Our studio customers want a Pilates reformer: a padded carriage that rolls in a long frame against an adjustable pull, with a footbar, hand ropes and a sitting box.
We are a mid-sized equipment maker with wood, metal, plastics, sewing and coating work in house or nearby, and the usual hardware suppliers.

1. Volume: 400 machines a year.
2. Users up to 120 kg, who lie, sit, kneel or stand on the carriage. They push on the footbar with up to 600 N.
3. Carriage travel of at least 800 mm, cushioned at both ends. The starting position must shift by at least 180 mm in steps, to suit different leg lengths.
4. At least ten load settings, changed without tools. At 600 mm of travel the lightest is at most 60 N and the heaviest at least 380 N.
5. A footbar with at least three heights over a range of 75 mm or more. It must lock against push and pull, and fold down.
6. Two hand ropes, whose pulling height adjusts by at least 120 mm.
7. Shoulder supports, and a headrest that lies flat or raised.
8. A separate padded box, 200 to 270 mm high, that one person can carry and a 120 kg user can sit on.
9. The head end must take our customers' tower: two posts, 30 mm square, at 600 mm centres, entering at least 240 mm from above. The foot end needs two anchor points for a foot strap.
10. Floor space 2,750 x 750 mm with the footbar in any position. Carriage top 350 to 450 mm above the floor. Mass with the box at most 90 kg.
11. Daily studio use at 10 to 40 °C, in humid air, with sweat and wet wiping. Wearing parts must be replaceable with hand tools.
12. No screw heads on the outside of the long sides or the foot end.

# The design

**What pushes on what**

A 120 kg user weighs 1,180 N. I design the carriage and the box for 1,335 N, and the footbar for 700 N against the 600 N asked. The push returns through the shoulders, so each shoulder support takes 350 N. I take the weight as centred over one axle, which puts about 670 N on each of two wheels.

**A frame that hides its screws**

Each long side spans about 2,170 mm between its legs. A steel tube of 80 x 40 x 2 mm would bend 1.7 mm under 670 N at mid-span. A beech board of 145 x 30 mm bends 1.6 mm (I = 7.6 million mm⁴, E = 12,000 N/mm²) and weighs 3.1 kg per metre against 3.6. The tube would need threaded inserts or welded lugs for every fitting. Beech takes screws anywhere from the inside, so it wins. Where a thread is used often or loaded hard, at the stops and the footbar pivots, I sink T-nuts into the inner face and cover their flanges with the track and the side plate. Nothing breaks through the outside of a long side.

The corners are mitred, dowelled and glued. Each leg is an L of two beech boards. Its grain stands upright and the frame's lies level, so only the dowels are glued between them, and the wood can move in humid air.

**Rolling straight for 1,010 mm**

Plain bushes on 20 mm round shafts would be compact, but a shaft supported only at the ends of the 1,998 mm track would sag about 68 mm under 670 N. I use a 50.8 x 6.35 mm aluminium angle, screwed along each side board. Four load wheels run on its level flange, and four guide wheels on upright axles run against its wall. A head wheel stands 34 mm out from that wall. Spread over twice that length, the flange sees about 50 MPa. A steel tie, screwed up into the lower edges of the side boards near mid-length, holds the sides to gauge.

The wheels are bought, 50 x 20 mm, with polyurethane on an aluminium hub and two 608 bearings. At 40 °C the hub's seat grows only 0.005 mm more than the steel ring (22 mm x 11 millionths x 20 K). Each guide wheel sits on a slotted arm, so the carriage can be set to its own frame.

The carriage is two 18 mm plywood boards, 6 mm apart, bolted to two bent steel trucks. With a user leaning on the hand posts, the head truck alone would see 219 MPa (667 N x 108 mm on 87 x 4.76 mm). S235 would have almost no margin, so the trucks are S355, and the plywood helps. The posts stand 14 mm inside the head axle, so weight on them cannot tip the carriage. Welded strikers on the trucks meet the stops, which keeps the blow out of the wheels.

A carriage that only lay on its tracks would tip under about 1,000 N on the pad's foot edge, 93 mm outside the axle, and under an estimated 1,700 N on the very end of the headrest. So four bent steel keepers, bolted under the base board beside the guide wheels, reach 16 mm under the tracks with 1 mm of play. With 1,335 N on the foot edge, the two at the head end hold (1,335 - 1,000) x 93 / 584 = 53 N. The tie dips to let them pass; screwed to the tracks, it would stop them.

**Pull without weight**

A weight stack for 430 N would add 44 kg and break the mass limit. Extension springs add about 3 kg. Five of them, one heavy, two medium and two light, give 17 combinations. From wire, diameter and coils the rates are 0.22, 0.11 and 0.06 N/mm, with 30, 17 and 10 N of initial tension. At 600 mm, with 20 mm of stretch at home, one light spring pulls 47 N and all five pull 84 + 0.56 x 620 = 431 N. At the full 1,010 mm they pull 84 + 0.56 x 1,030 = 661 N.

One end of each spring is closed round an eye bolt on the carriage, so it cannot drop. The other hooks on a steel gear bar. Slotted beech rests carry the springs that are unhooked.

The bar lies in one of four notches in a wooden rack on each side, 70 mm apart, which gives 210 mm of shift. The notches lean 40° and fall toward the head end, so the springs pull the bar into its seat. Flats on its ends stop it turning. The rubber foot buffers move by the same pitch, by hand, on star knobs. Their steel cores have spigots in the track, so the knobs only hold them on.

**Locking the footbar**

A friction clamp at the pivot would have to hold 350 N x 0.4 m = 140 N·m a side. On a 22 mm radius, at a friction of 0.2, that takes 32 kN, which is no job for a hand knob. A prop makes a triangle instead. It acts 146 mm from the pivot and carries 957 N. Sprung 8 mm pins at its feet enter closed holes in stainless side plates, which lock push and pull alike, and each pin sees 19 MPa in shear. The arms are 44.45 x 9.525 mm aluminium, at about 25 MPa at the knee. Four holes, 6.5° apart, set the bar's axis at 672, 648, 619 or 586 mm above the floor.

**Ropes, supports and box**

Each rope pulls the carriage twice, at its cleat and through the user's hand, so two ropes share the full spring pull at 661 / 4 = 165 N each, and each pulley sees about 331 N. I design for 400 N. At the top of its slot that bends the 56 x 28 mm beech riser to 15 MPa at its upper bolt.

Each shoulder block stands on a bent S355 bracket of 6.35 mm. A 350 N push 150 mm above the deck gives 121 MPa at the bend and up to about 230 MPa across the countersunk bolt holes, too much for S235. The headrest hinges between the blocks, with a wire prop that drops into either of two grooves in the deck.

The box is a 12 mm plywood shell, 235 mm high when covered. Its top spans 386 mm and sees about 13 MPa with 1,335 N on its centre line, spread over 400 mm. The shell weighs about 8 kg, and a strap handle on each side lets one person carry it.

**Making 400 a year**

No piece needs a mould or die of its own. Boards are sawn, routed, bored and lacquered. Plywood is routed, with rebates at the box joints. Plates are laser-cut, with holes kept clear of the bends, then bent where needed. The cut edges of carbon steel plate are rounded, since powder runs thin on a sharp edge. The plate is then powder-coated, other carbon steel zinc-plated, aluminium anodised and stainless steel passivated. Tracks and tower sockets are stock sections. Journals, bushes and posts are turned. Shallow pads get one stretched, stapled cover; the blocks and the box get a sewn band and two caps, one of them closed by a zip. I buy the wheels, bearings, plungers, knobs, pulleys, cleats, hinge and fasteners.

**Putting it together**

Frame and legs are glued first. T-nuts go in before the tracks and side plates cover them, then racks, stops, tie and gear bar follow. The carriage is built complete with its springs, lowered on to the tracks and set sideways from below, where its keepers are then bolted on. The footbar, risers, pulleys and ropes follow, and the box is built separately.

**Check against the brief**

- Volume: met; nothing waits for special tooling.
- 120 kg user and 600 N push: strength met by the sums above for a single load, to be tested. The keepers stop the carriage from tipping under a 120 kg user right on the pad's foot edge.
- Travel: met, 1,010 mm in first gear, then 940, 870 and 800 mm. The head bumper stays put while the start moves, so a frame 130 mm shorter would leave only 670 mm in fourth gear. The shift of 210 mm is met, and the head end is cushioned. Cushioning is **missed** at the foot end: its buffers only stop a carriage let go from up to 170 mm on all five springs, and need the change named below.
- Load settings: met, 17 combinations from 47 to 431 N, though a few lie close together.
- Footbar: met, four heights over 86 mm, locked both ways, and it folds on to the foot board.
- Pulling height: met, about 155 mm.
- Shoulder supports and headrest: met, with the headrest flat or at 10° or 20°.
- Box: met, 235 mm high; the seated load is to be tested.
- Tower and strap: met for fit. The sockets are 31.75 mm inside and take 271 mm of post. Two eye bolts carry strap rings. The loads of tower and strap were not given. They must be asked of the buyer, and the sockets, their screws and the eye bolts worked out for them, then tested.
- Floor space: met, about 2,600 x 660 mm with the footbar folded, its longest position.
- Carriage top: met, 404 mm.
- Mass: not shown. The design figure is 77 kg. A rough tally of the pieces runs some kilos higher, to about 85 kg, too near the limit of 90 kg to settle it. Each piece's mass must be worked out, with the wood at its heaviest. The last 130 mm of frame and tracks take 2 x 0.13 m x (3.1 + 1.6) kg/m = 1.2 kg of it, and the keepers with their bolts 0.8 kg. The first machine is to be weighed.
- Daily use: **missed** for the springs, whose end loops work at their fatigue limit. The coned ends and the wire named below still have to be worked out; they are not in the model that follows, and they hold up its release. Not shown for the shoulder brackets: their bolt holes see up to about 230 MPa at each full push, so their fatigue life must be worked out too, and the plate made thicker or wider if it falls short.
- Climate and wiping: to be tested.
- Wearing parts: met for springs, wheels, buffers and pulleys, which come off with hand tools; a spring comes off with its eye bolt's nut. Met too for the covers of the box and the shoulder blocks, which lie unglued and close with zips; sewn shut, they would need an upholsterer. The box's handles, or the block's post and bracket, come off first. The stapled covers of pad and headrest come off once their boards are unscrewed, and the footbar's glued sleeve changes with its tube.
- Hidden screws: met; the long sides and the foot end are dowelled and glued, and screws enter them only from inside or below.

Some weak spots remain. The springs' end loops work at about 840 MPa at 600 mm, their fatigue limit, and 1,300 MPa at full stroke, so springs must be inspected and renewed. Coned ends on swivels must replace the loops, and the wire must be worked out for 1,010 mm. The foot buffers take about 24 J before they bottom, which is the carriage let go from 170 mm on all five springs. Let go from the full stroke, the carriage would bring (95 + 661) / 2 N x 1.01 m = 380 J and strike hard. A label inside the frame tells users to bring it home themselves, and studios to inspect the stops after such a blow. That does not settle it: before release the foot stops need larger buffers or a damper, worked out for this energy. The headrest must be flat before anyone kneels on it. A label beside it says so, since its prop and hinge are not made to carry a kneeling user when raised. Sitting on the footbar is untested. It must hold 1,180 N in a test, in its lowest hole, where the weight has the longest lever. The footbar must leave its lowest hole before the gear bar goes into first gear.

design.py (build123d, millimetres) builds the pieces and their assembly, and ends with product, the parts list, where each made piece names the folder of its shop programs. Its other words: bodies: what moves as one, the first standing still; joins: how the copies of a body hold; joints: a tree, each at 0 in the pose drawn; after: joints that move first; holds_by: the pair that keeps a setting, or hand, or load; loose: taken away before the rest moves; stops: copies that meet at the end of a range; springs: their two ends; cables: drawn only; order: each copy with the way it comes from, and how far; show: about six seconds of the product at work; slack: loose by nature, but captive; beside: lies by the product; prop: only held or worked on; in_place: wound, tied or threaded where it sits; carries: the load of its use; yearly: how many are made in a year; spec: the ratings, loads, sizes and flows of such a product. Part 1 of 3:

FILE: design.py
"""Wooden studio Pilates reformer with its sitting box. x runs from the foot end to the head end."""
from math import asin, atan, cos, degrees, radians, sin, sqrt, tan

from build123d import *


SIDES = FAR, NEAR = 1, -1
UP, DOWN, HEADWARD, FOOTWARD = (0, 0, 1), (0, 0, -1), (1, 0, 0), (-1, 0, 0)
PLATE, SHEET = 6.35, 4.76  # 1/4 and 3/16 inch stock
CLEAR = {4: 4.5, 5: 5.5, 6: 6.6, 8: 9}  # clearance hole by screw size
PILOT = {3.5: 2.5, 4: 2.8, 4.8: 3.4, 5: 3.5, 5.5: 3.9, 6: 4.2}  # pilot hole in hardwood by screw size
SINK = {6: 13.5, 8: 18}  # countersinks for ISO 10642
WASHER, THICK_WASHER = 1.6, 2  # thickness of the M8 washers, and of the M10 and the wide ones
T_NUT = {8: (10, 11, 22, 1.5), 10: (12, 13, 25, 1.7)}  # DIN 1624: barrel, its length, flange, its thickness
NUT_BARREL = T_NUT[8][0]
KNOB, KNOB_H, KNOB_HUB = 40, 25, (18, 13)  # star knob DIN 6336 M8

# Frame
LENGTH, WIDTH, HEIGHT = 2416, 660, 368
BOARD, DEPTH, EDGE_R, LOW_R = 30, 145, 5, 2
INSIDE, HEAD_X, LEG_H = WIDTH / 2 - BOARD, LENGTH - BOARD, HEIGHT - DEPTH
LEG_W = 124
DIP, DIP_TOP, DIP_FLOOR, DIP_R = 22, 130, 100, 30  # relief in the head board: depth, half widths, blend
DOWEL, MITRE_DOWEL, LEG_DOWEL, MITRE_AT = 10, 40, 60, 21
FRAME_DOWELS = [LEG_H + 20 + 35 * i for i in range(4)]
LEG_DOWELS, TOP_DOWELS = (80, 160), (58, 100)
SOCKET, SOCKET_WALL, SOCKET_Y, SOCKET_Z = 38.1, 3.175, 300, (27, 318)
SOCKET_SCREWS, SOCKET_STOP = (260, 296), 44  # upper screws
BADGE, BADGE_Z = (90, 44, 2), 287
FRAME_LABEL, FRAME_LABEL_AT = (150, 40, 1), (1500, 322)  # bring the carriage home by hand; inspect the stops after a blow
HEADREST_LABEL, HEADREST_LABEL_AT = (96, 16, 1), (1202, 110)  # lay the headrest flat before kneeling on it

# Tracks and stops
TRACK, TRACK_X, TRACK_Z = 50.8, (382, 2380), 227
RUN_Z, GUIDE_Y = TRACK_Z + PLATE, INSIDE - PLATE
TRACK_SCREWS = [(400 + 210 * i, 260) for i in range(10)]  # below the guide wheels' tread
WHEEL, WHEEL_W, WHEEL_CROWN = 50, 20, 8
AXLE_Z = RUN_Z + WHEEL / 2
GEAR_PITCH, GEARS = 70, range(4)
STOP_X, END_X, TRAVEL = 426, 2180, 1010
STOP, STOP_L, BUMPER, BUMPER_L, BUMPER_RECESS = 48, 29, 32, 16, (16, 8)
SPIGOT, SPIGOT_HOLE, STOP_FLANGE, STOP_CORE, BUFFER_BORE = (12.3, 6), 12.5, (38, 3), 16, 15.5
STOP_HOLES = [(STOP_X + GEAR_PITCH * i, AXLE_Z) for i in GEARS] + [(END_X, AXLE_Z)]
TIE_X, TIE_W, TIE_Z, TIE_Y, TIE_R = 1210, 25, 172, (275, 300, 327), 8  # it dips under the carriage's keepers
TIE_SCREW = 315  # in the side board's lower edge

# Gear racks, gear bar and springs
RACK_X, RACK_TOP, NOTCH, NOTCH_R, NOTCH_LEAN, TOOTH_R = (32, 380), 278, 19.6, 6.5, 40, 7
GEAR_X, GEAR_Z, GEAR_BAR, RACK_BACK = 130, 252, 22.225, 7
GEAR_BAR_L = 2 * (INSIDE - RACK_BACK) - 2
FLATS, FLAT_L, FLAT_R = 19, 25, 6.35  # on the bar's ends: across, length, run-out
RACK_SCREWS = [(GEAR_X - 38 + GEAR_PITCH * i, GEAR_Z) for i in GEARS]
NOTCH_WAY, STRAP_EYE_X = Vector(0, 1).rotate(Axis.Z, NOTCH_LEAN), 62
SPRING_Y = [60 * i for i in range(-2, 3)]
SPRINGS = {"Heavy": (3.2, 32), "Medium": (2.3, 23), "Light": (1.8, 18.5)}  # wire, outside
INITIAL_TENSION = {"Heavy": 30, "Medium": 17, "Light": 10}  # newtons, wound into the closed coils
SPRING_FREE, HOOK_SPAN = 700, 720  # the span is from inside the hook to inside the eye
HOOK_WIRE, HOOK_R, HOOK_KINK, HOOK_BOW, HOOK_SHANK, HOOK_TAIL, HOOK_THREAD = 5.4, 8, 30, 190, 41, 11, 30  # hard-drawn wire
HOOK_OUT = 7  # behind the gear bar, for the lock nut
HOOK_SLANT = HOOK_R * (2 * cos(radians(HOOK_KINK)) - 1) / sin(radians(HOOK_KINK))
HOOK_REACH = HOOK_SHANK + 2 * HOOK_R * sin(radians(HOOK_KINK)) + HOOK_SLANT * cos(radians(HOOK_KINK)) + HOOK_R - HOOK_WIRE / 2
HOOK_X = GEAR_X - GEAR_BAR / 2 - HOOK_OUT
SPRING_EYE, STRAP_EYE = (6, 5, 6.5, 26, 11), (8, 6, 9, 84, 14)  # eye bolts: thread, wire, radius, and from the centre to the tip and the collar
SPRING_X = HOOK_X + HOOK_REACH + HOOK_SPAN / 2  # middle of the springs
SPRING_EYE_X = SPRING_X + HOOK_SPAN / 2 + SPRING_EYE[2] - SPRING_EYE[1] / 2
ANCHOR_X = SPRING_EYE_X + SPRING_EYE[4]  # face of the carriage's spring anchor

# Footbar
PIVOT, LEAN = Vector(261, 324), 29.5  # in x and z; the arms lean toward the foot end
ARM, ARM_W, ARM_T, ARM_Y, ARM_SCREWS, ARM_EDGE = 400, 44.45, 9.525, 275, 19, 0.5
LINK_AT, LINK, LINK_W, LINK_LEAN, ROD_AT, ROD = 182, 150, 25.4, 24, 122, 12.7
SHIM, END_PLAY = 1, 0.15
LINK_Y = ARM_Y + ARM_T + SHIM + END_PLAY
JOURNAL, LINK_PIN, PLAY, BUSH_BORE, ROD_THREAD = 14, 12, 0.08, 10.2, 14
TUBE, TUBE_WALL, COLLAR, PLUG, SLEEVE = 38.1, 3.175, 6, 24, 44
BUSH, BUSH_L, BUSH_SHOULDER = 22, GUIDE_Y - ARM_Y + 0.2, GUIDE_Y - ARM_Y - ARM_T - 0.1
LINK_NUT, LINK_NUT_L = (15, 3), PLATE + SHIM + 2 * END_PLAY
KNEE_HOLE, KNEE_SPIGOT, SPANNER_PINS = 10, 5.5, 10
PLUNGER, PLUNGER_HEX, PULL_KNOB = (12, 6), (14, 4), (17, 14)  # index plunger: M12 x 1.5 and its length, hexagon, knob
PIN, PIN_L, PIN_STROKE, PIN_HOLE = 8, 14, 7, 8.3
ARM_WAY, LINK_WAY = Vector(0, 1).rotate(Axis.Z, LEAN), Vector(0, -1).rotate(Axis.Z, -LINK_LEAN)
KNEE = PIVOT + ARM_WAY * LINK_AT
SIDE_PLATE_X, SIDE_PLATE_Z = (58, 290), (282, 359)
SIDE_PLATE_SCREWS = [(70, 296), (135, 296), (135, 318), (240, 300), (254, 346)]
BAR_STEP, BAR_RANGE = 6.5, (-44.5, 86)  # degrees of the arms from hole to hole, and to the foot board and the pad
SEAT = KNEE + LINK_WAY * LINK

# Carriage
DECK_X, DECK_W, DECK_Z, PLY, GAP = (404, 1270), 572, 344, 18, 6
NECK_X, NECK_W = 1182, 400  # the deck narrows beside the cleats
BASE_Z = DECK_Z - 2 * PLY - GAP
BEARING, BEARING_W = 22, 7  # 608 bearings
WHEEL_HUB, WHEEL_SEAT, WHEEL_BORE = 32, 21.99, 15  # the seats are bored to 22 M7
SPACER, SPACER_BORE, AXLE_SPACER, GUIDE_SPACER, DECK_SPACER, AXLE_HOLE = 12.7, 8.3, 6, 16, 25.4, 8.4
ANCHOR_R, TRUCK_R, BRACKET_R = 6, 9, 15  # inside bend radii; the S355 of trucks and brackets needs the wider ones
# The foot truck and the head truck. The head wheels run further in, so that they pass the end bumpers and stand under the posts
TRUCK_X, TRUCK_L = (STOP_X + STOP / 2 + PLATE, END_X - BUMPER / 2 - TRAVEL), (76, 96)  # edge toward the foot end, length
WHEEL_X, TAB_Y, TAB_Z = (TRUCK_X[0] + 28, TRUCK_X[1] + 74), (261, 244), AXLE_Z - BASE_Z - 15
STRIKER_Y, STRIKER_RIB = GUIDE_Y - 4, (50, 12, 20)  # its rib along the truck: length, depth at the tip and at the tab
GUIDE_X, GUIDE_AXLE_Y, GUIDE_Z = (560, 1118), GUIDE_Y - 0.15 - WHEEL / 2, BASE_Z - SHEET - GUIDE_SPACER - WHEEL_W
GUIDE_ARM, GUIDE_SLOTS, GUIDE_SET = (36, 116), (44, 80), 3  # slots, inward from the axle, and their play each way
KEEPER_X, KEEPER_W, KEEPER_Y, KEEPER_GAP = (610, 1068), 30, (184, 241, 265), 1  # y of its inner end, web and tip; play under the track
KEEPER_HOLES = (222, 196)
KEEPER_BOLTS = [(x, s * y) for x in KEEPER_X for s in SIDES for y in KEEPER_HOLES]
ANCHOR_W, ANCHOR_L, ANCHOR_BOLTS = 320, 55, [(36, 100 * s) for s in SIDES]
REST_X, REST_W, REST_Z, REST_SCREWS = (422, 660), 370, 192, (-164, 164)
REST_SLOT, REST_SLOT_Z, REST_R = 44, (204, 284), 6  # the floor lies below the sag of a hooked spring
PAD_BOLTS = [(TRUCK_X[0] + x, 225 * s) for x in (16, 60) for s in SIDES] + [(ANCHOR_X + x, y) for x, y in ANCHOR_BOLTS]
HEAD_BOLTS = [(TRUCK_X[1] + 12, 215 * s) for s in SIDES]
CLEAT_X, CLEAT_Y, CLEAT_HOLES, FAIRLEAD, TAIL_X, TAIL_Y = 1225, 243, 38, 19, 1196, 210
CLOTH, WRAP, SEAM = 1, 18, 6  # the vinyl, its turn under a board, its lap in a seam
PAD_X, PAD, PAD_CORNER, PAD_PLY = 726, (670, 592, 60), 16, 12
CROWN, CROWN_R, PAD_R = (70, 16), 150, 22  # run and fall of the pad's crown, its blend, the edge radius
BLOCK_X, BLOCK_Y, BLOCK, BLOCK_R, BLOCK_CORNERS = 1103, 152, (80, 94, 198), 9, (12, 39)
CORE, CORE_Z, CORE_SCREWS = 30, (14, 150), (45, 115)
CORE_X = BLOCK[0] / 2 - 2 * CLOTH
BRACKET_X, BRACKET, BRACKET_END = BLOCK_X + BLOCK[0] / 2 - CLOTH, (116, 62, 135), 10
BRACKET_BOLTS, POST_AT = [(42, 18 * s) for s in SIDES], 72
POST_H, POST_D, POST_TAPER = 133, (22, 28), 90
POST_THREAD, POST_BOLTS = 20, [(BRACKET_X + POST_AT, s * BLOCK_Y) for s in SIDES]
HINGE_X, HINGE, LEAF, HINGE_SCREWS = 1075, (80, 36), 2, [(26, 28 * i) for i in (-1, 0, 1)]
HINGE_Z, KNUCKLE = DECK_Z + LEAF, 2 * LEAF
HEADREST, HEADREST_CORNER, HEADREST_R, HEADREST_PLY, TILTS = (208, 196, 36), 16, 13, 15, (20, 10)
BAIL_AT, BAIL, BAIL_W, BAIL_GAP, BAIL_WIRE, BAIL_R, SADDLE_Y, SADDLE_HOLES = 165, 70, 100, 44, 5, 8, 38, 22
GROOVE, GROOVE_DEEP = 13, 5

# Risers and ropes
RISER, RISER_T, RISER_R, RISER_EDGE, RISER_X, RISER_Y, RISER_Z = 56, 28, 22, 4, 2335, 200, (228, 597)
SLOT_Z, RISER_BOLTS, PACKER_TOP = (407, 562), (262, 328), 364
EYE_X, EYE_Z, EYE_R, DROOP, SHEAVE_AT, SHEAVE = 2292, 530, 9, 10, 92, 34
EYE_REACH, PACKER_SCREW = 85, 295
ROPE, SPLICE, WEB, WEB_T = 8, (13, 70), 38, 1.5
LOOP_Z, LOOP_L, LOOP_TILT, RING_WIRE, RING_R = 420, 312, 6, 4, 22

# Box
BOX_AT, BOX, BOX_CORNER, BOX_R = (1060, -591), (699, 406, 235), 7, 6
BOX_PLY, BOX_REBATE, BOX_FOAM, BASE_FOAM = 12, 4, 25, 6
SHELL, SHELL_Z = (BOX[0] - 4 * CLOTH, BOX[1] - 4 * CLOTH, BOX[2] - 2 * CLOTH - BOX_FOAM - BASE_FOAM), CLOTH + BASE_FOAM
LIP = BOX_PLY - BOX_REBATE
HANDLE_Z, HANDLE_SCREWS, HANDLE_HOLE, HANDLE_T, HANDLE_END, HANDLE_R = 108, 180, 5, 2, 12, [14, 60, 60, 14]
HANDLE_TOP, HANDLE_RISE, HANDLE_FOOT, GRIP_W, GRIP_END = 40, 22, 14, 42, 24


def turned(point, centre, angle):
    return centre + (point - centre).rotate(Axis.Z, angle)


def bail_ends(tilt):
    """Pivot and foot of the headrest's prop, in x and z, with the headrest raised by tilt."""
    top = Vector(HINGE_X, HINGE_Z) + Vector(BAIL_AT, KNUCKLE - BAIL_WIRE / 2).rotate(Axis.Z, tilt)
    z = DECK_Z - GROOVE_DEEP + BAIL_WIRE / 2
    return top, Vector(top.X - sqrt(BAIL**2 - (top.Y - z) ** 2), z)


GROOVES = [bail_ends(tilt)[1].X + (GROOVE - BAIL_WIRE) / 2 for tilt in TILTS]
GUIDE_SCREWS = [(x, s * (GUIDE_AXLE_Y - y)) for x in GUIDE_X for s in SIDES for y in GUIDE_SLOTS]
TRUCK_HOLES = [[(PAD_BOLTS[:4], CLEAR[8])], [(HEAD_BOLTS + POST_BOLTS, CLEAR[8]), ([(TAIL_X, s * TAIL_Y) for s in SIDES], 20)]]

# Mid lines of the bent pieces
TAB_LINES = [[(s * (y - SHEET / 2), z) for s, z in ((NEAR, TAB_Z), (NEAR, -SHEET / 2), (FAR, -SHEET / 2), (FAR, TAB_Z))] for y in TAB_Y]
ANCHOR_LINE = [(SHEET / 2, GEAR_Z - BASE_Z - 14), (SHEET / 2, -SHEET / 2), (ANCHOR_L, -SHEET / 2)]
BRACKET_LINE = [(PLATE / 2, BRACKET[2]), (PLATE / 2, PLATE / 2), (BRACKET[0], PLATE / 2)]
TIE_LINE = [(s * y, z) for s in (NEAR, FAR) for y, z in list(zip(TIE_Y, (TIE_Z - LEG_H + SHEET / 2, -SHEET / 2, -SHEET / 2)))[::s]]
KEEPER_Z = (-SHEET / 2, TRACK_Z - KEEPER_GAP - SHEET / 2 - BASE_Z)
KEEPER_LINE = [(KEEPER_Y[0], KEEPER_Z[0]), (KEEPER_Y[1], KEEPER_Z[0]), (KEEPER_Y[1], KEEPER_Z[1]), (KEEPER_Y[2], KEEPER_Z[1])]
HANDLE_LINE = [(s * x, z + HANDLE_T / 2) for s in (NEAR, FAR) for x, z in [(HANDLE_TOP, HANDLE_RISE), (HANDLE_SCREWS / 2 - HANDLE_FOOT, 0), (HANDLE_SCREWS / 2 + HANDLE_FOOT, 0)][::s]]
HANDLE_SLOPE, GRIP_R = atan(HANDLE_RISE / (HANDLE_SCREWS / 2 - HANDLE_FOOT - HANDLE_TOP)), [HANDLE_R[1] + HANDLE_T] * 2
GRIP_LINE = [(s * (HANDLE_TOP + HANDLE_T * tan(HANDLE_SLOPE / 2) + u * cos(HANDLE_SLOPE)), HANDLE_RISE + 1.5 * HANDLE_T - u * sin(HANDLE_SLOPE)) for s in (NEAR, FAR) for u in (0, GRIP_END)[::s]]
LOOP_HALF = (BLOCK[1] + WEB_T) / 2
LOOP_SIDE = [(0, LOOP_HALF), (BLOCK[0], LOOP_HALF), (LOOP_L - 40, 0.85), (LOOP_L - 14, 0.85), (LOOP_L, 4.5)]
LOOP_LINE = [(x, -y) for x, y in LOOP_SIDE] + LOOP_SIDE[::-1] + [(0, -LOOP_HALF)]
LOOP_R = [BLOCK_R, 30, 30, 10, 2, 2, 10, 30, 30, BLOCK_R]
RING_AT = LOOP_L - (WEB_T + RING_WIRE) / 2


def holes(plane, points, d, depth=None, sink=None):
    """Holes into the part that is being built, from that plane; sink is a 90 degree countersink's diameter."""
    with Locations(plane), Locations(*points):
        CounterSinkHole(d / 2, sink / 2, depth, 90) if sink else Hole(d / 2, depth)


def bent(line, t, radii):
    """Section of a strip of thickness t along a mid line, with those inside radii."""
    with BuildSketch() as section:
        with BuildLine():
            FilletPolyline(*line, radius=[r + t / 2 for r in radii])
        trace(line_width=t)
    return section.sketch


def handed(part, side):
    """Pieces on the frame's walls are drawn for the far side, with the wall at y = 0."""
    return part if side == FAR else mirror(part, Plane.XZ)


# ---- Frame

def board_face(length, dip=False):
    with BuildSketch(Plane.XZ) as face:
        with Locations((0, LEG_H + DEPTH / 2)):
            Rectangle(length, DEPTH)
        if dip:
            Polygon((-DIP_TOP, HEIGHT), (-DIP_FLOOR, HEIGHT - DIP), (DIP_FLOOR, HEIGHT - DIP), (DIP_TOP, HEIGHT), align=None, mode=Mode.SUBTRACT)
            fillet(face.vertices().filter_by(lambda v: abs(v.X) < length / 2 - 1), DIP_R)
    return face.sketch


def frame_board(length, dip=False):
    """A mitred board about x = 0 with its dowel holes; the inner face is y = 0."""
    half = length / 2
    with BuildPart() as board:
        extrude(board_face(length, dip), amount=BOARD, dir=(0, 1, 0))
        top = board.edges().filter_by(lambda e: e.bounding_box().size.X > 1 and e.center().Z > LEG_H + 1)
        fillet(top + board.edges().filter_by(Axis.Z).group_by(Axis.Y)[-1], EDGE_R)
        with BuildSketch(Plane.YZ):
            with Locations((BOARD / 2, LEG_H)):
                Rectangle(2 * BOARD, 2 * LOW_R)
                RectangleRounded(BOARD, BOARD, LOW_R, align=(Align.CENTER, Align.MIN), mode=Mode.SUBTRACT)
        extrude(amount=length, both=True, mode=Mode.SUBTRACT)
        for s in SIDES:
            split(bisect_by=Plane((s * half, BOARD, 0), z_dir=(-s, 1, 0)))
            for z in FRAME_DOWELS:
                holes(Plane((s * (half - MITRE_AT), BOARD - MITRE_AT, z), z_dir=(s, -1, 0)), [(0, 0)], DOWEL, MITRE_DOWEL / 2 + 0.5)
        holes(Plane.XY.offset(LEG_H), [(s * (half - x), BOARD / 2) for x in TOP_DOWELS for s in SIDES], DOWEL, LEG_DOWEL / 2 + 1)
    return board.part


def make_side_board(side):
    with BuildPart() as board:
        add(Pos(LENGTH / 2) * frame_board(LENGTH))
        holes(Plane.XZ, TRACK_SCREWS + RACK_SCREWS, PILOT[5], 25)
        holes(Plane.XZ, SIDE_PLATE_SCREWS, PILOT[6], 25)
        holes(Plane.XY.offset(LEG_H), [(TIE_X, TIE_SCREW - INSIDE)], PILOT[6], 27)
        for size, points in ((8, STOP_HOLES), (10, [PIVOT])):  # T-nuts, sunk flush behind the track and the side plate
            barrel, length, flange, t = T_NUT[size]
            holes(Plane.XZ, points, barrel, t + length + 1.5)
            holes(Plane.XZ, points, flange + 0.5, t)
    return handed(board.part, side)


def make_foot_board():
    return frame_board(WIDTH)


def make_head_board():
    with BuildPart() as board:
        add(frame_board(WIDTH, dip=True))
        holes(Plane.XZ, [(s * RISER_Y, z) for s in SIDES for z in RISER_BOLTS], NUT_BARREL)
        holes(Plane.XZ, [(s * RISER_Y, PACKER_SCREW) for s in SIDES], PILOT[5], 25)
        holes(Plane.XZ.offset(-BOARD), [(s * SOCKET_Y, z) for s in SIDES for z in SOCKET_SCREWS], PILOT[5], 23)
    return board.part


def make_leg_board(hand, socket=False):
    """Half a leg, with the frame's corner at the origin; hand 1 runs along x, hand -1 along y."""
    with BuildPart() as board:
        with BuildSketch() as plan:
            Rectangle(LEG_W, BOARD, align=Align.MIN)
            fillet(plan.vertices(), EDGE_R)
            Polygon((0, 0), (BOARD, BOARD), (0, BOARD), align=None, mode=Mode.SUBTRACT)
        extrude(amount=LEG_H)
        holes(Plane((MITRE_AT, MITRE_AT, 0), x_dir=UP, z_dir=(-1, 1, 0)), [(z, 0) for z in LEG_DOWELS], DOWEL, MITRE_DOWEL / 2 + 0.5)
        holes(Plane.XY.offset(LEG_H), [(x, BOARD / 2) for x in TOP_DOWELS], DOWEL, LEG_DOWEL / 2 + 1)
        if socket:
            holes(Plane.XZ, [(WIDTH / 2 - SOCKET_Y, SOCKET_STOP)], PILOT[5.5], 23)
    return board.part if hand == 1 else mirror(board.part, Plane((0, 0, 0), z_dir=(1, -1, 0)))

def make_tower_socket():
    with BuildPart() as tube:
        with BuildSketch(Plane.XY.offset(SOCKET_Z[0])):
            with Locations((SOCKET / 2, 0)):
                RectangleRounded(SOCKET, SOCKET, 1)
                Rectangle(SOCKET - 2 * SOCKET_WALL, SOCKET - 2 * SOCKET_WALL, mode=Mode.SUBTRACT)
        extrude(amount=SOCKET_Z[1] - SOCKET_Z[0])
        holes(Plane.YZ.offset(SOCKET_WALL), [(0, z) for z in SOCKET_SCREWS], CLEAR[5], sink=10)
        holes(Plane.YZ.offset(SOCKET), [(0, z) for z in SOCKET_SCREWS], 12, 2 * SOCKET_WALL)  # for the screwdriver
        holes(Plane.YZ, [(0, SOCKET_STOP)], 6)
    return tube.part


def make_badge(size=BADGE):
    """The badge, or a label of that size."""
    with BuildPart() as badge:
        with BuildSketch():
            RectangleRounded(*size[:2], 3)
        extrude(amount=size[2])
    return badge.part


def make_track(side):
    with BuildPart() as track:
        with BuildSketch(Plane.YZ.offset(TRACK_X[0])):
            with Locations((0, TRACK_Z)):
                Rectangle(TRACK, PLATE, align=(Align.MAX, Align.MIN))
                Rectangle(PLATE, TRACK, align=(Align.MAX, Align.MIN))
        extrude(amount=TRACK_X[1] - TRACK_X[0])
        holes(Plane.XZ.offset(PLATE), TRACK_SCREWS, CLEAR[5], sink=10.4)
        holes(Plane.XZ, STOP_HOLES[:-1], SPIGOT_HOLE)
        holes(Plane.XZ, STOP_HOLES[-1:], CLEAR[8])
    return handed(track.part, side)


def make_cross_tie():
    with BuildPart() as tie:
        with BuildSketch(Plane.YZ):
            add(bent(TIE_LINE, SHEET, [TIE_R] * 4))
        extrude(amount=TIE_W / 2, both=True)
        holes(Plane((0, 0, -SHEET), z_dir=DOWN), [(0, s * TIE_SCREW) for s in SIDES], CLEAR[6], sink=12)
    return tie.part

def make_gear_rack(side):
    """The notches fall toward the head end, so that the springs draw the bar into its seat."""
    with BuildPart() as rack:
        with BuildSketch(Plane.XZ) as back:
            with Locations((RACK_X[0], LEG_H)):
                Rectangle(RACK_X[1] - RACK_X[0], RACK_TOP - LEG_H, align=Align.MIN)
            fillet(back.vertices().group_by(Axis.Y)[-1], TOOTH_R)
        extrude(amount=RACK_BACK)
        with BuildSketch(Plane.XZ) as face:
            with Locations((RACK_X[0], LEG_H)):
                Rectangle(RACK_X[1] - RACK_X[0], RACK_TOP - LEG_H, align=Align.MIN)
            with Locations(*[Vector(GEAR_X + GEAR_PITCH * i, GEAR_Z) - NOTCH_WAY * GEAR_BAR / 2 for i in GEARS]):
                RectangleRounded(NOTCH, 80, NOTCH_R, NOTCH_LEAN, (Align.CENTER, Align.MIN), Mode.SUBTRACT)
            fillet(face.vertices().group_by(Axis.Y)[-1], TOOTH_R)
        extrude(amount=BOARD)
        holes(Plane.XZ.offset(BOARD), RACK_SCREWS, CLEAR[5], sink=10)
        holes(Plane.XY.offset(LEG_H), [(STRAP_EYE_X, -BOARD / 2)], CLEAR[8])
    return handed(rack.part, side)


def make_gear_bar():
    """The flats on its ends lie along z. They fit the notches, and keep the hooks level."""
    with BuildPart() as bar:
        Cylinder(GEAR_BAR / 2, GEAR_BAR_L, rotation=(90, 0, 0))
        with BuildSketch():
            with GridLocations(FLATS + GEAR_BAR, GEAR_BAR_L, 2, 2):
                RectangleRounded(GEAR_BAR, 2 * (FLAT_L + FLAT_R), FLAT_R)
        extrude(amount=GEAR_BAR, both=True, mode=Mode.SUBTRACT)
        holes(Plane.YZ.rotated((0, NOTCH_LEAN, 0)), [(y, 0) for y in SPRING_Y], 6)  # M6
    return bar.part


def make_hook():
    """Its bow is centred on the shank, which runs along x from the origin."""
    with BuildPart() as hook:
        with BuildLine(Plane.XZ):
            shank = Line((0, 0), (HOOK_SHANK, 0))
            kink = JernArc(shank @ 1, shank % 1, HOOK_R, -HOOK_KINK)
            slant = Line(kink @ 1, kink @ 1 + kink % 1 * HOOK_SLANT)
            bow = JernArc(slant @ 1, slant % 1, HOOK_R, HOOK_BOW)
            Line(bow @ 1, bow @ 1 + bow % 1 * HOOK_TAIL)
        with BuildSketch(Plane.YZ):
            Circle(HOOK_WIRE / 2)
        sweep()
        with BuildSketch(Plane.YZ):
            Circle(3)  # M6, rolled
        extrude(amount=HOOK_THREAD)
    return hook.part


def ring(outside, bore, length):
    with BuildPart() as part:
        with BuildSketch():
            Circle(outside / 2)
            Circle(bore / 2, mode=Mode.SUBTRACT)
        extrude(amount=length)
    return part.part


def fitted_length(grade):
    """Between the middles of the spring's end loops, which lie inside its hook and its eye."""
    return HOOK_SPAN + SPRINGS[grade][0]


def coils(grade):
    """Close wound between the two end loops."""
    wire, outside = SPRINGS[grade]
    return round((SPRING_FREE - 2 * (outside - wire)) / wire)


def make_spring(grade):
    """The coils' envelope, open where hook and eye pass through its loops; the loop in the eye is pinched shut.
    The loops are bent up from the end coils, where a spring maker would cone these over swivels"""
    wire, outside = SPRINGS[grade]
    with BuildPart() as spring:
        add(ring(outside, outside - 2 * wire, fitted_length(grade)))
        with Locations((0, 0, 0), (0, 0, fitted_length(grade))):
            Box(HOOK_WIRE + 0.2, outside, 2 * HOOK_R, mode=Mode.SUBTRACT)
    return spring.part


def make_buffer():
    return ring(STOP, BUFFER_BORE, STOP_L - STOP_FLANGE[1] - 1)


def make_stop_core():
    """Its spigot takes the carriage's blow into the track, and its flange the tilt; the knob only holds it on."""
    return stepped(SPIGOT, STOP_FLANGE, (STOP_CORE, STOP_L - STOP_FLANGE[1]), bore=SPACER_BORE)


# ---- Footbar

def make_side_plate(side):
    """The prop's plunger locks into one of four holes."""
    with BuildPart() as plate:
        with BuildSketch(Plane.XZ) as face:
            with Locations((SIDE_PLATE_X[0], SIDE_PLATE_Z[0])):
                Rectangle(SIDE_PLATE_X[1] - SIDE_PLATE_X[0], SIDE_PLATE_Z[1] - SIDE_PLATE_Z[0], align=Align.MIN)
            fillet(face.vertices().group_by(Axis.X)[-1].sort_by(Axis.Y)[0], 25)
            fillet(face.vertices().group_by(Axis.X)[0] + [face.vertices().group_by(Axis.Y)[-1].sort_by(Axis.X)[-1]], 6)
        extrude(amount=PLATE)
        holes(Plane.XZ.offset(PLATE), SIDE_PLATE_SCREWS, CLEAR[6], sink=12)
        holes(Plane.XZ, [PIVOT], BUSH_BORE)
        holes(Plane.XZ, [turned(SEAT, PIVOT, BAR_STEP * i) for i in range(4)], PIN_HOLE)
    return handed(plate.part, side)


def make_arm():
    """Along x from its pivot; z = 0 is the inner face."""
    with BuildPart() as arm:
        with BuildSketch():
            SlotCenterPoint((ARM / 2, 0), (0, 0), ARM_W)
        extrude(amount=ARM_T)
        chamfer(arm.edges().filter_by(Plane.XY), ARM_EDGE)  # hands and ankles meet these edges
        holes(Plane.XY, [(0, 0)], JOURNAL)
        holes(Plane.XY.rotated((180, 0, 0)), [(LINK_AT, 0)], KNEE_HOLE, sink=SINK[6])
        holes(Plane.XY.offset(ARM_T), [(ARM + s * ARM_SCREWS / 2, 0) for s in SIDES], CLEAR[8], sink=SINK[8])
    return arm.part


def make_link():
    with BuildPart() as link:
        with BuildSketch():
            SlotCenterPoint((LINK / 2, 0), (0, 0), LINK_W)
        extrude(amount=PLATE)
        holes(Plane.XY, [(0, 0)], LINK_PIN)
        holes(Plane.XY, [(LINK, 0)], PLUNGER[0])  # M12 x 1.5
        holes(Plane.XY.offset(PLATE), [(ROD_AT, 0)], CLEAR[6], sink=SINK[6])
    return link.part


def stepped(*steps, bore=0, edge=0.4):
    """A turned piece of (diameter, length) steps, rising from z = 0, with both ends chamfered."""
    with BuildPart() as part:
        z = 0
        for d, length in steps:
            with BuildSketch(Plane.XY.offset(z)):
                Circle(d / 2)
            extrude(amount=length)
            z += length
        rims = part.edges().filter_by(GeomType.CIRCLE).sort_by(Axis.Z)
        chamfer([rims[0], rims[-1]], edge)
        if bore:
            Hole(bore / 2)
    return part.part


def make_cross_tube():
    return ring(TUBE, TUBE - 2 * TUBE_WALL, 2 * (ARM_Y - COLLAR))


def make_sleeve():
    return ring(SLEEVE, TUBE, 2 * (ARM_Y - COLLAR))


def make_end_plug():
    with BuildPart() as plug:
        add(stepped((SLEEVE, COLLAR), (TUBE - 2 * TUBE_WALL - 0.25, PLUG), edge=0.5))
        holes(Plane.XY, [(s * ARM_SCREWS / 2, 0) for s in SIDES], 8)  # M8
    return plug.part


def make_cross_rod():
    with BuildPart() as rod:
        Cylinder(ROD / 2, 2 * LINK_Y)
        ends = [(0, 0, s * LINK_Y) for s in SIDES]
        holes(Plane.XY, ends, 6, ROD_THREAD)  # M6
        holes(Plane.XY, ends, 5, ROD_THREAD + 4)
    return rod.part


def make_pivot_bush():
    return stepped((BUSH, BUSH_SHOULDER), (JOURNAL - PLAY, BUSH_L - BUSH_SHOULDER), bore=BUSH_BORE, edge=0.3)


def make_link_nut():
    """The knee's journal. Its spigot in the arm takes the shear, so that the screw only clamps."""
    with BuildPart() as sleeve:
        add(stepped(LINK_NUT, (LINK_PIN - PLAY, LINK_NUT_L), (KNEE_HOLE - 0.03, KNEE_SPIGOT), bore=6, edge=0.3))  # M6
        holes(Plane.XY, [(s * SPANNER_PINS / 2, 0) for s in SIDES], 2, 2)  # for a pin spanner
    return sleeve.part


# ---- Carriage

def make_deck():
    with BuildPart() as deck:
        with BuildSketch() as plan:
            for x, width in ((NECK_X, DECK_W), (DECK_X[1], NECK_W)):
                with Locations((DECK_X[0], 0)):
                    Rectangle(x - DECK_X[0], width, align=(Align.MIN, Align.CENTER))
            fillet(plan.vertices(), 10)
        extrude(amount=-PLY)
        with BuildSketch():
            with Locations(*[(x, 0) for x in GROOVES]):
                RectangleRounded(GROOVE, BAIL_W + 20, 5)
        extrude(amount=-GROOVE_DEEP, mode=Mode.SUBTRACT)
        with BuildSketch():
            with Locations((HINGE_X - HINGE[1] / 2 + 2, 0)):
                RectangleRounded(HINGE[1] + 8, HINGE[0] + 4, 5)
        extrude(amount=-LEAF, mode=Mode.SUBTRACT)
        holes(Plane.XY, PAD_BOLTS + POST_BOLTS, CLEAR[8])
        holes(Plane.XY, HEAD_BOLTS + [(BRACKET_X + x, s * BLOCK_Y + y) for s in SIDES for x, y in BRACKET_BOLTS], NUT_BARREL)
        holes(Plane.XY, [(HINGE_X - x, y) for x, y in HINGE_SCREWS], PILOT[4], 14)
    return deck.part


def make_base_board():
    with BuildPart() as board:
        with BuildSketch():
            with Locations((sum(DECK_X) / 2, 0)):
                RectangleRounded(DECK_X[1] - DECK_X[0], DECK_W, 10)
        extrude(amount=PLY)
        top = Plane.XY.offset(PLY)
        holes(top, PAD_BOLTS + HEAD_BOLTS + POST_BOLTS, CLEAR[8])
        holes(top, [(x, s * GUIDE_AXLE_Y) for x in GUIDE_X for s in SIDES], 22)
        holes(top, GUIDE_SCREWS + KEEPER_BOLTS, NUT_BARREL)
        holes(top, [(x, y) for x in REST_X for y in REST_SCREWS], CLEAR[5], sink=10)
        holes(top, [(TAIL_X, s * TAIL_Y) for s in SIDES], 14)
        holes(top, [(CLEAT_X, s * CLEAT_Y + t * CLEAT_HOLES / 2) for s in SIDES for t in SIDES], PILOT[5])
    return board.part


def make_truck(end):
    """Steel cross member with two load wheels, 0 at the foot end and 1 at the head end; z = 0 on top."""
    with BuildPart() as truck:
        with BuildSketch(Plane.YZ.offset(TRUCK_X[end])):
            add(bent(TAB_LINES[end], SHEET, [TRUCK_R] * 2))
        extrude(amount=TRUCK_L[end])
        for points, d in TRUCK_HOLES[end]:
            holes(Plane.XY, points, d)
        holes(Plane.XZ, [(WHEEL_X[end], AXLE_Z - BASE_Z)], AXLE_HOLE)
    return truck.part


def make_striker(end):
    """Welded across the truck's corner. It meets the stop, so that no blow goes through a wheel."""
    tab, (rib, tip, root) = TAB_Y[end] - SHEET, STRIKER_RIB
    with BuildPart() as striker:
        with BuildSketch(Plane.YZ) as face:
            Polygon((tab - rib, 0), (tab - rib, -tip), (tab, -root), (tab, TAB_Z), (STRIKER_Y, TAB_Z), (STRIKER_Y, 0), align=None)
            fillet(face.vertices(), 3)
        extrude(amount=PLATE / 2, both=True)
    return striker.part


def make_guide_arm():
    """Carries a guide wheel at the origin. With the carriage in its frame, the wheel is set to the track by two screws from below."""
    with BuildPart() as arm:
        with BuildSketch():
            with Locations((0, GUIDE_ARM[0] / 2)):
                RectangleRounded(*GUIDE_ARM, 8, align=(Align.CENTER, Align.MAX))
            Circle(AXLE_HOLE / 2, mode=Mode.SUBTRACT)
            with Locations(*[(0, -y) for y in GUIDE_SLOTS]):
                SlotCenterToCenter(2 * GUIDE_SET, CLEAR[8], rotation=90, mode=Mode.SUBTRACT)
        extrude(amount=SHEET)
    return arm.part


def make_keeper():
    """Reaches under the track, so that the carriage cannot tip. It is bolted on from below, with the carriage in its frame; z = 0 on top."""
    with BuildPart() as keeper:
        with BuildSketch(Plane.YZ):
            add(bent(KEEPER_LINE, SHEET, [ANCHOR_R] * 2))
        extrude(amount=KEEPER_W / 2, both=True)
        holes(Plane.XY, [(0, y) for y in KEEPER_HOLES], CLEAR[8])
    return keeper.part


def make_spring_anchor():
    with BuildPart() as anchor:
        with BuildSketch(Plane.XZ):
            add(bent(ANCHOR_LINE, SHEET, [ANCHOR_R]))
        extrude(amount=ANCHOR_W / 2, both=True)
        holes(Plane.XY, ANCHOR_BOLTS, CLEAR[8])
        holes(Plane.YZ, [(y, GEAR_Z - BASE_Z) for y in SPRING_Y], CLEAR[6])
    return anchor.part


def make_spring_rest():
    """Holds up the springs that are unhooked; hooked ones run clear of it. z = 0 on top."""
    with BuildPart() as rest:
        with BuildSketch(Plane.YZ) as face:
            Rectangle(REST_W, BASE_Z - REST_Z, align=(Align.CENTER, Align.MAX))
            fillet(face.vertices().group_by(Axis.Y)[0], 20)
            with Locations(*[(y, sum(REST_SLOT_Z) / 2 - BASE_Z) for y in SPRING_Y]):
                SlotOverall(REST_SLOT_Z[1] - REST_SLOT_Z[0], REST_SLOT, rotation=90, mode=Mode.SUBTRACT)
        extrude(amount=BOARD / 2, both=True)
        fillet([edge for side in rest.faces().filter_by(Axis.X) for slot in side.inner_wires() for edge in slot.edges()], REST_R)
        holes(Plane.XY, [(0, y) for y in REST_SCREWS], PILOT[5], 34)
    return rest.part


def make_spacer(length, outside=SPACER):
    return ring(outside, SPACER_BORE, length)


def pad_shape(inset):
    """The crowned pad, so much inside its cover's outer face."""
    with BuildPart() as pad:
        for plane, size, across, mode in ((Plane.XZ, PAD[0], PAD[1], Mode.ADD), (Plane.YZ, PAD[1], PAD[0], Mode.INTERSECT)):
            with BuildSketch(plane) as section:
                half = [(size / 2, 0), (size / 2, PAD[2] - CROWN[1]), (size / 2 - CROWN[0], PAD[2])]
                Polygon(*half, *[(-x, z) for x, z in half[::-1]], align=None)
                fillet(section.vertices().group_by(Axis.Y)[1], PAD_R)
                fillet(section.vertices().group_by(Axis.Y)[-1], CROWN_R)
                if inset:
                    offset(amount=-inset)
            extrude(amount=across / 2, both=True, mode=mode)
        with BuildSketch():
            RectangleRounded(PAD[0] - 2 * inset, PAD[1] - 2 * inset, PAD_CORNER - inset)
        extrude(amount=PAD[2], mode=Mode.INTERSECT)
    return pad.part


def rounded_shape(size, corner, edge, inset):
    with BuildPart() as shape:
        with BuildSketch(Plane.XY.offset(inset)):
            RectangleRounded(size[0] - 2 * inset, size[1] - 2 * inset, corner - inset)
        extrude(amount=size[2] - 2 * inset)
        fillet(shape.edges().group_by(Axis.Z)[-1], edge - inset)
    return shape.part


def headrest_shape(inset):
    return rounded_shape(HEADREST, HEADREST_CORNER, HEADREST_R, inset)


def box_shape(inset):
    return rounded_shape(BOX, BOX_CORNER, BOX_R, inset)


def block_profile(inset):
    with BuildSketch(Plane.XZ) as profile:
        with Locations((0, BLOCK[2] / 2)):
            Rectangle(BLOCK[0] - 2 * inset, BLOCK[2] - 2 * inset)
        fillet(profile.vertices().group_by(Axis.Y)[0], BLOCK_CORNERS[0] - inset)
        fillet(profile.vertices().group_by(Axis.Y)[-1], BLOCK_CORNERS[1] - inset)
    return profile.sketch


def block_shape(inset, band=0):
    """The shoulder block, so much inside its caps; the band takes a further layer all round."""
    with BuildPart() as block:
        extrude(block_profile(inset + band), amount=BLOCK[1] / 2 - inset, both=True)
        fillet(block.edges().filter_by(Axis.Y, reverse=True), BLOCK_R - inset)
    return block.part


def opening(size):
    """What a cover leaves bare underneath."""
    return RectangleRounded(size[0] - 2 * WRAP, size[1] - 2 * WRAP, 10)


def cover(shape, size):
    """Vinyl-coated cloth, stretched over a shallow pad and turned under its board."""
    with BuildPart() as skin:
        add(shape(0))
        add(shape(CLOTH), mode=Mode.SUBTRACT)
        with BuildSketch():
            opening(size)
        extrude(amount=CLOTH, mode=Mode.SUBTRACT)
    return skin.part


def cap(shape, seam):
    """The vinyl panel that closes a sewn cover beyond that plane. It is eased round the edge and laps over the band.
    One cap of each cover opens on three sides with a zip, which is drawn in one with its lap"""
    with BuildPart() as panel:
        add(shape(0))
        add(shape(CLOTH), mode=Mode.SUBTRACT)
        split(bisect_by=seam)
    return panel.part


def foam(shape, above):
    with BuildPart() as part:
        add(shape(CLOTH))
        split(bisect_by=Plane.XY.offset(above))
    return part.part


def pad_board(size, corner, t):
    """Plywood, rebated underneath for the turn of the cover."""
    with BuildPart() as board:
        with BuildSketch(Plane.XY.offset(CLOTH)):
            RectangleRounded(size[0] - 2 * CLOTH, size[1] - 2 * CLOTH, corner - CLOTH)
        extrude(amount=t - CLOTH)
        with BuildSketch():
            RectangleRounded(size[0] - 2 * WRAP - 1, size[1] - 2 * WRAP - 1, 10)
        extrude(amount=CLOTH)
    return board.part


def make_pad_board():
    with BuildPart() as board:
        add(pad_board(PAD, PAD_CORNER, PAD_PLY))
        holes(Plane.XY, [(x - PAD_X, y) for x, y in PAD_BOLTS], NUT_BARREL)
    return board.part


def make_pad_foam():
    return foam(pad_shape, PAD_PLY)


def make_pad_cover():
    return cover(pad_shape, PAD)

def make_headrest_board():
    with BuildPart() as board:
        add(pad_board(HEADREST, HEADREST_CORNER, HEADREST_PLY))
        holes(Plane.XY, [(x - HEADREST[0] / 2, y) for x, y in HINGE_SCREWS], PILOT[4], 11)
        holes(Plane.XY, [(BAIL_AT + s * SADDLE_HOLES / 2 - HEADREST[0] / 2, t * SADDLE_Y) for s in SIDES for t in SIDES], PILOT[3.5], 12.5)
    return board.part


def make_headrest_foam():
    return foam(headrest_shape, HEADREST_PLY)


def make_headrest_cover():
    return cover(headrest_shape, HEADREST)


def make_bail():
    """The headrest's prop: it turns about y and reaches along x."""
    half = [(0, BAIL_GAP / 2), (0, BAIL_W / 2), (BAIL, BAIL_W / 2)]
    with BuildPart() as bail:
        with BuildLine():
            FilletPolyline(*half, *[(x, -y) for x, y in half[::-1]], radius=BAIL_R)
        with BuildSketch(Plane.XZ.offset(-BAIL_GAP / 2)):
            Circle(BAIL_WIRE / 2)
        sweep()
    return bail.part


def make_block_core():
    with BuildPart() as core:
        with Locations((CORE_X, 0, CORE_Z[0])):
            Box(CORE, BLOCK[1] - 2 * CLOTH, CORE_Z[1] - CORE_Z[0], align=(Align.MAX, Align.CENTER, Align.MIN))
        fillet(core.edges().filter_by(Axis.Z).group_by(Axis.X)[-1], BLOCK_R - CLOTH)
        holes(Plane.YZ.offset(CORE_X), [(0, z) for z in CORE_SCREWS], PILOT[5], 25)
    return core.part


def make_block_foam():
    with BuildPart() as block:
        add(block_shape(CLOTH, band=CLOTH))
        with BuildSketch(Plane.XZ):
            with Locations((CORE_X, sum(CORE_Z) / 2)):
                Rectangle(2 * CORE, CORE_Z[1] - CORE_Z[0])
            with Locations((CORE_X - CORE + 7, CORE_Z[0] + 7), (CORE_X - CORE + 7, CORE_Z[1] - 7)):
                Circle(10)  # clears the core's corners
        extrude(amount=BLOCK[1], both=True, mode=Mode.SUBTRACT)
    return block.part


def make_block_cover():
    """The band of the sewn cover, closed underneath."""
    with BuildPart() as band:
        extrude(block_profile(CLOTH) - block_profile(2 * CLOTH), amount=BLOCK[1] / 2 - BLOCK_R, both=True)
    return band.part


def make_block_cap():
    return cap(block_shape, Plane.ZX.offset(BLOCK[1] / 2 - BLOCK_R - SEAM))


def make_block_bracket():
    with BuildPart() as bracket:
        with BuildSketch(Plane.XZ):
            add(bent(BRACKET_LINE, PLATE, [BRACKET_R]))
        extrude(amount=BRACKET[1] / 2, both=True)
        ends = bracket.edges().filter_by(lambda e: abs(e.length - PLATE) < 0.01)
        fillet(ends.group_by(Axis.X)[-1] + ends.group_by(Axis.Z)[-1], BRACKET_END)
        holes(Plane.XY.offset(PLATE), BRACKET_BOLTS, CLEAR[8], sink=SINK[8])
        holes(Plane.XY, [(POST_AT, 0)], CLEAR[8])
        holes(Plane.YZ.offset(PLATE), [(0, z) for z in CORE_SCREWS], CLEAR[5], sink=10)
    return bracket.part


def make_post():
    """Tapered hand post, bolted from under the chassis."""
    foot, top = (d / 2 for d in POST_D)
    with BuildPart() as post:
        with BuildSketch(Plane.XZ) as half:
            Polygon((0, 0), (foot, 0), (top, POST_TAPER), (top, POST_H), (0, POST_H), align=None)
            fillet(half.vertices().group_by(Axis.Y)[-1].sort_by(Axis.X)[-1], 10)
        revolve(axis=Axis.Z)
        holes(Plane.XY, [(0, 0)], 8, POST_THREAD)  # M8
        holes(Plane.XY, [(0, 0)], 6.8, POST_THREAD + 4)
    return post.part

# ---- Risers and loops

def make_riser():
    """x = 0 is the face toward the carriage."""
    with BuildPart() as riser:
        with BuildSketch(Plane.YZ) as face:
            with Locations((0, RISER_Z[0])):
                Rectangle(RISER, RISER_Z[1] - RISER_Z[0], align=(Align.CENTER, Align.MIN))
            fillet(face.vertices(), RISER_R)
        extrude(amount=RISER_T)
        fillet(riser.edges().filter_by(Axis.X, reverse=True), RISER_EDGE)
        with BuildSketch(Plane.YZ):
            SlotCenterPoint((0, sum(SLOT_Z) / 2), (0, SLOT_Z[0]), 10)
        extrude(amount=RISER_T, mode=Mode.SUBTRACT)
        holes(Plane.YZ, [(0, z) for z in RISER_BOLTS], CLEAR[8])
    return riser.part


def make_riser_packer():
    with BuildPart() as packer:
        with Locations((0, 0, RISER_Z[0])):
            Box(HEAD_X - RISER_X - RISER_T, RISER, PACKER_TOP - RISER_Z[0], align=(Align.MIN, Align.CENTER, Align.MIN))
        holes(Plane.YZ, [(0, z) for z in RISER_BOLTS], CLEAR[8])
        holes(Plane.ZY, [(PACKER_SCREW, 0)], CLEAR[5], sink=10)
    return packer.part


def make_loop():
    """38 mm webbing, sewn endless."""
    with BuildPart() as loop:
        extrude(bent(LOOP_LINE, WEB_T, LOOP_R), amount=WEB, dir=DOWN)
    return loop.part


# ---- Box

def box_wall(length, screws_z=HANDLE_Z - SHELL_Z - SHELL[2] / 2):
    """A panel lying on its outer face, rebated for the top and the bottom."""
    with BuildPart() as wall:
        Box(length, SHELL[2], BOX_PLY, align=(Align.CENTER, Align.CENTER, Align.MIN))
        with Locations(*[(0, s * SHELL[2] / 2, BOX_PLY) for s in SIDES]):
            Box(length, 2 * BOX_PLY, 2 * BOX_REBATE, mode=Mode.SUBTRACT)
        holes(Plane.XY, [(s * HANDLE_SCREWS / 2, screws_z) for s in SIDES], PILOT[4.8])
    return wall.part


def make_box_side():
    with BuildPart() as side:
        add(box_wall(SHELL[0]))
        with Locations(*[(s * SHELL[0] / 2, 0, BOX_PLY) for s in SIDES]):
            Box(2 * BOX_PLY, SHELL[2], 2 * BOX_REBATE, mode=Mode.SUBTRACT)
        fillet(side.edges().filter_by(Axis.Y).group_by(Axis.Z)[0], BOX_CORNER - 2 * CLOTH)
    return side.part


def make_box_end():
    return box_wall(SHELL[1] - 2 * LIP)


def make_box_panel():
    with BuildPart() as panel:
        Box(SHELL[0] - 2 * LIP, SHELL[1] - 2 * LIP, BOX_PLY, align=(Align.CENTER, Align.CENTER, Align.MIN))
    return panel.part


def make_box_foam(t):
    return rounded_shape((*SHELL[:2], t), BOX_CORNER - 2 * CLOTH, BOX_R - 2 * CLOTH, 0)


def make_box_cover():
    """The band of the sewn cover, round the four walls."""
    with BuildPart() as band:
        with BuildSketch(Plane.XY.offset(BOX_R)):
            RectangleRounded(BOX[0] - 2 * CLOTH, BOX[1] - 2 * CLOTH, BOX_CORNER - CLOTH)
            offset(amount=-CLOTH, mode=Mode.SUBTRACT)
        extrude(amount=BOX[2] - 2 * BOX_R)
    return band.part


def make_box_cap():
    return cap(box_shape, Plane.XY.offset(BOX[2] - BOX_R - SEAM))


def make_handle_grip():
    with BuildPart() as grip:
        with BuildSketch(Plane.XZ):
            add(bent(GRIP_LINE, HANDLE_T, GRIP_R))
        extrude(amount=GRIP_W / 2, both=True)
    return grip.part


def make_handle():
    with BuildPart() as handle:
        with BuildSketch(Plane.XZ):
            add(bent(HANDLE_LINE, HANDLE_T, HANDLE_R))
        extrude(amount=WEB / 2, both=True)
        fillet(handle.edges().filter_by(Axis.Z).filter_by(lambda e: abs(e.center().X) > HANDLE_SCREWS / 2), HANDLE_END)
        holes(Plane.XY, [(s * HANDLE_SCREWS / 2, 0) for s in SIDES], HANDLE_HOLE)
    return handle.part


# ---- Bought parts

def screw(head, d, length):
    """The origin is on the face that bears (on top, if countersunk), and the shank points to -z."""
    r = d / 2
    outline = {
        "button": [(r, 0), (0.875 * d, 0), (0.875 * d, 0.1 * d), (0.7 * d, 0.35 * d), (0.35 * d, 0.55 * d)],
        "cap": [(r, 0), (0.81 * d, 0), (0.81 * d, d)],
        "flat": [(r, -0.62 * d), (1.12 * d, 0)],
        "wood": [(r, -r), (d, 0)],
        "pan": [(r, 0), (0.95 * d, 0), (0.95 * d, 0.48 * d), (0.64 * d, 0.83 * d)],
    }[head]
    top, pointed = outline[-1][1], head in ("wood", "pan")
    tip = [(0.1 * d, -length), (r, d - length)] if pointed else [(r, -length)]
    with BuildPart() as part:
        with BuildSketch(Plane.XZ):
            Polygon((0, -length), *tip, *outline, (0, top), align=None)
        revolve(axis=Axis.Z)
        with BuildSketch(Plane.XY.offset(top)):
            RegularPolygon(0.32 * d, 6, major_radius=False)
        extrude(amount=-0.35 * d, mode=Mode.SUBTRACT)
    return part.part


def nut(d, flats, height):
    with BuildPart() as part:
        with BuildSketch():
            RegularPolygon(flats / 2, 6, major_radius=False)
            Circle(d / 2, mode=Mode.SUBTRACT)
        extrude(amount=height)
    return part.part


def make_t_nut(size=8):
    """Its four prongs are left off"""
    barrel, length, flange, t = T_NUT[size]
    with BuildPart() as part:
        Cylinder(flange / 2, t, align=(Align.CENTER, Align.CENTER, Align.MIN))
        Cylinder(barrel / 2, length, align=(Align.CENTER, Align.CENTER, Align.MAX))
        Hole(size / 2)
    return part.part


def make_dowel(length):
    return Pos(Z=-length / 2) * stepped((DOWEL, length), edge=1).solid()


def star_knob(stud=0):
    """DIN 6336, M8: with a stud, or tapped through."""
    with BuildPart() as knob:
        with BuildSketch(Plane.XY.offset(KNOB_HUB[1])) as star:
            Circle(KNOB / 2)
            with PolarLocations(KNOB / 2 + 3.5, 7):
                Circle(7, mode=Mode.SUBTRACT)
            fillet(star.vertices(), 2)
        extrude(amount=KNOB_H - KNOB_HUB[1])
        Cylinder(KNOB_HUB[0] / 2, KNOB_HUB[1], align=(Align.CENTER, Align.CENTER, Align.MIN))
        Cylinder(4, stud, align=(Align.CENTER, Align.CENTER, Align.MAX)) if stud else Hole(4)
    return knob.part


def eye(d, wire, radius, reach, collar=0):
    """A closed eye about y at the origin, on a shank along x."""
    with BuildPart() as part:
        Torus(radius, wire / 2, rotation=(90, 0, 0))
        with BuildSketch(Plane.YZ.offset(radius + 0.5)):
            Circle(d / 2)
        extrude(amount=reach - radius - 0.5)
        if collar:
            with BuildSketch(Plane.YZ.offset(collar)):
                Circle(d)
            extrude(amount=-wire / 2)
    return part.part


def make_wheel():
    """The wheel's aluminium hub, which keeps its grip on two 608 bearings in warm, damp air."""
    with BuildPart() as hub:
        add(ring(WHEEL_HUB, WHEEL_BORE, WHEEL_W))
        holes(Plane.XY, [(0, 0, 0), (0, 0, WHEEL_W)], WHEEL_SEAT, BEARING_W)
    return hub.part


def make_tread():
    """Crowned polyurethane, which the wheel's maker casts on to the hub."""
    with BuildPart() as tread:
        Cylinder(WHEEL / 2, WHEEL_W, align=(Align.CENTER, Align.CENTER, Align.MIN))
        fillet(tread.edges().filter_by(GeomType.CIRCLE), WHEEL_CROWN)
        Hole(WHEEL_HUB / 2)
    return tread.part


def make_bumper():
    """Rubber, with a steel washer moulded in under its recess."""
    with BuildPart() as bumper:
        add(stepped((BUMPER, BUMPER_L), bore=AXLE_HOLE, edge=1))
        holes(Plane.XY.offset(BUMPER_L), [(0, 0)], *BUMPER_RECESS)
    return bumper.part


def make_plunger():
    """The index plunger's body; its hexagon bears on z = 0."""
    with BuildPart() as body:
        Cylinder(PLUNGER[0] / 2, PLUNGER[1], align=(Align.CENTER, Align.CENTER, Align.MIN))
        with BuildSketch():
            RegularPolygon(PLUNGER_HEX[0] / 2, 6, major_radius=False)
        extrude(amount=-PLUNGER_HEX[1])
        Hole(PIN / 2 + 0.03)
    return body.part


def make_prop_pin():
    """The index plunger's sprung pin with its knob, which lies on the hexagon."""
    return Pos(Z=-PLUNGER_HEX[1] - PULL_KNOB[1]) * stepped(PULL_KNOB, (PIN, PLUNGER_HEX[1] + PIN_L), edge=1).solid()


def oval(length, width, wire):
    """A closed link in the xy plane, with the middle of its wire from x = 0 to length."""
    with BuildPart() as link:
        with BuildSketch():
            SlotCenterPoint((length / 2, 0), (width / 2, 0), width + wire)
            SlotCenterPoint((length / 2, 0), (width / 2, 0), width - wire, mode=Mode.SUBTRACT)
        extrude(amount=wire / 2, both=True)
        fillet(link.edges().filter_by(Axis.Z, reverse=True), 0.48 * wire)
    return link.part


def make_snap_hook():
    """Swivel snap hook, 100 long: bow, barrel and rope eye along x. Its gate is drawn shut, in one with the bow"""
    with BuildPart() as hook:
        add(oval(36, 16, 4))
        with Locations((55, 0)):
            Cylinder(5.5, 40, rotation=(0, 90, 0))
        with Locations((85, 0)):
            Torus(11, 2.5, rotation=(90, 0, 0))
    return hook.part
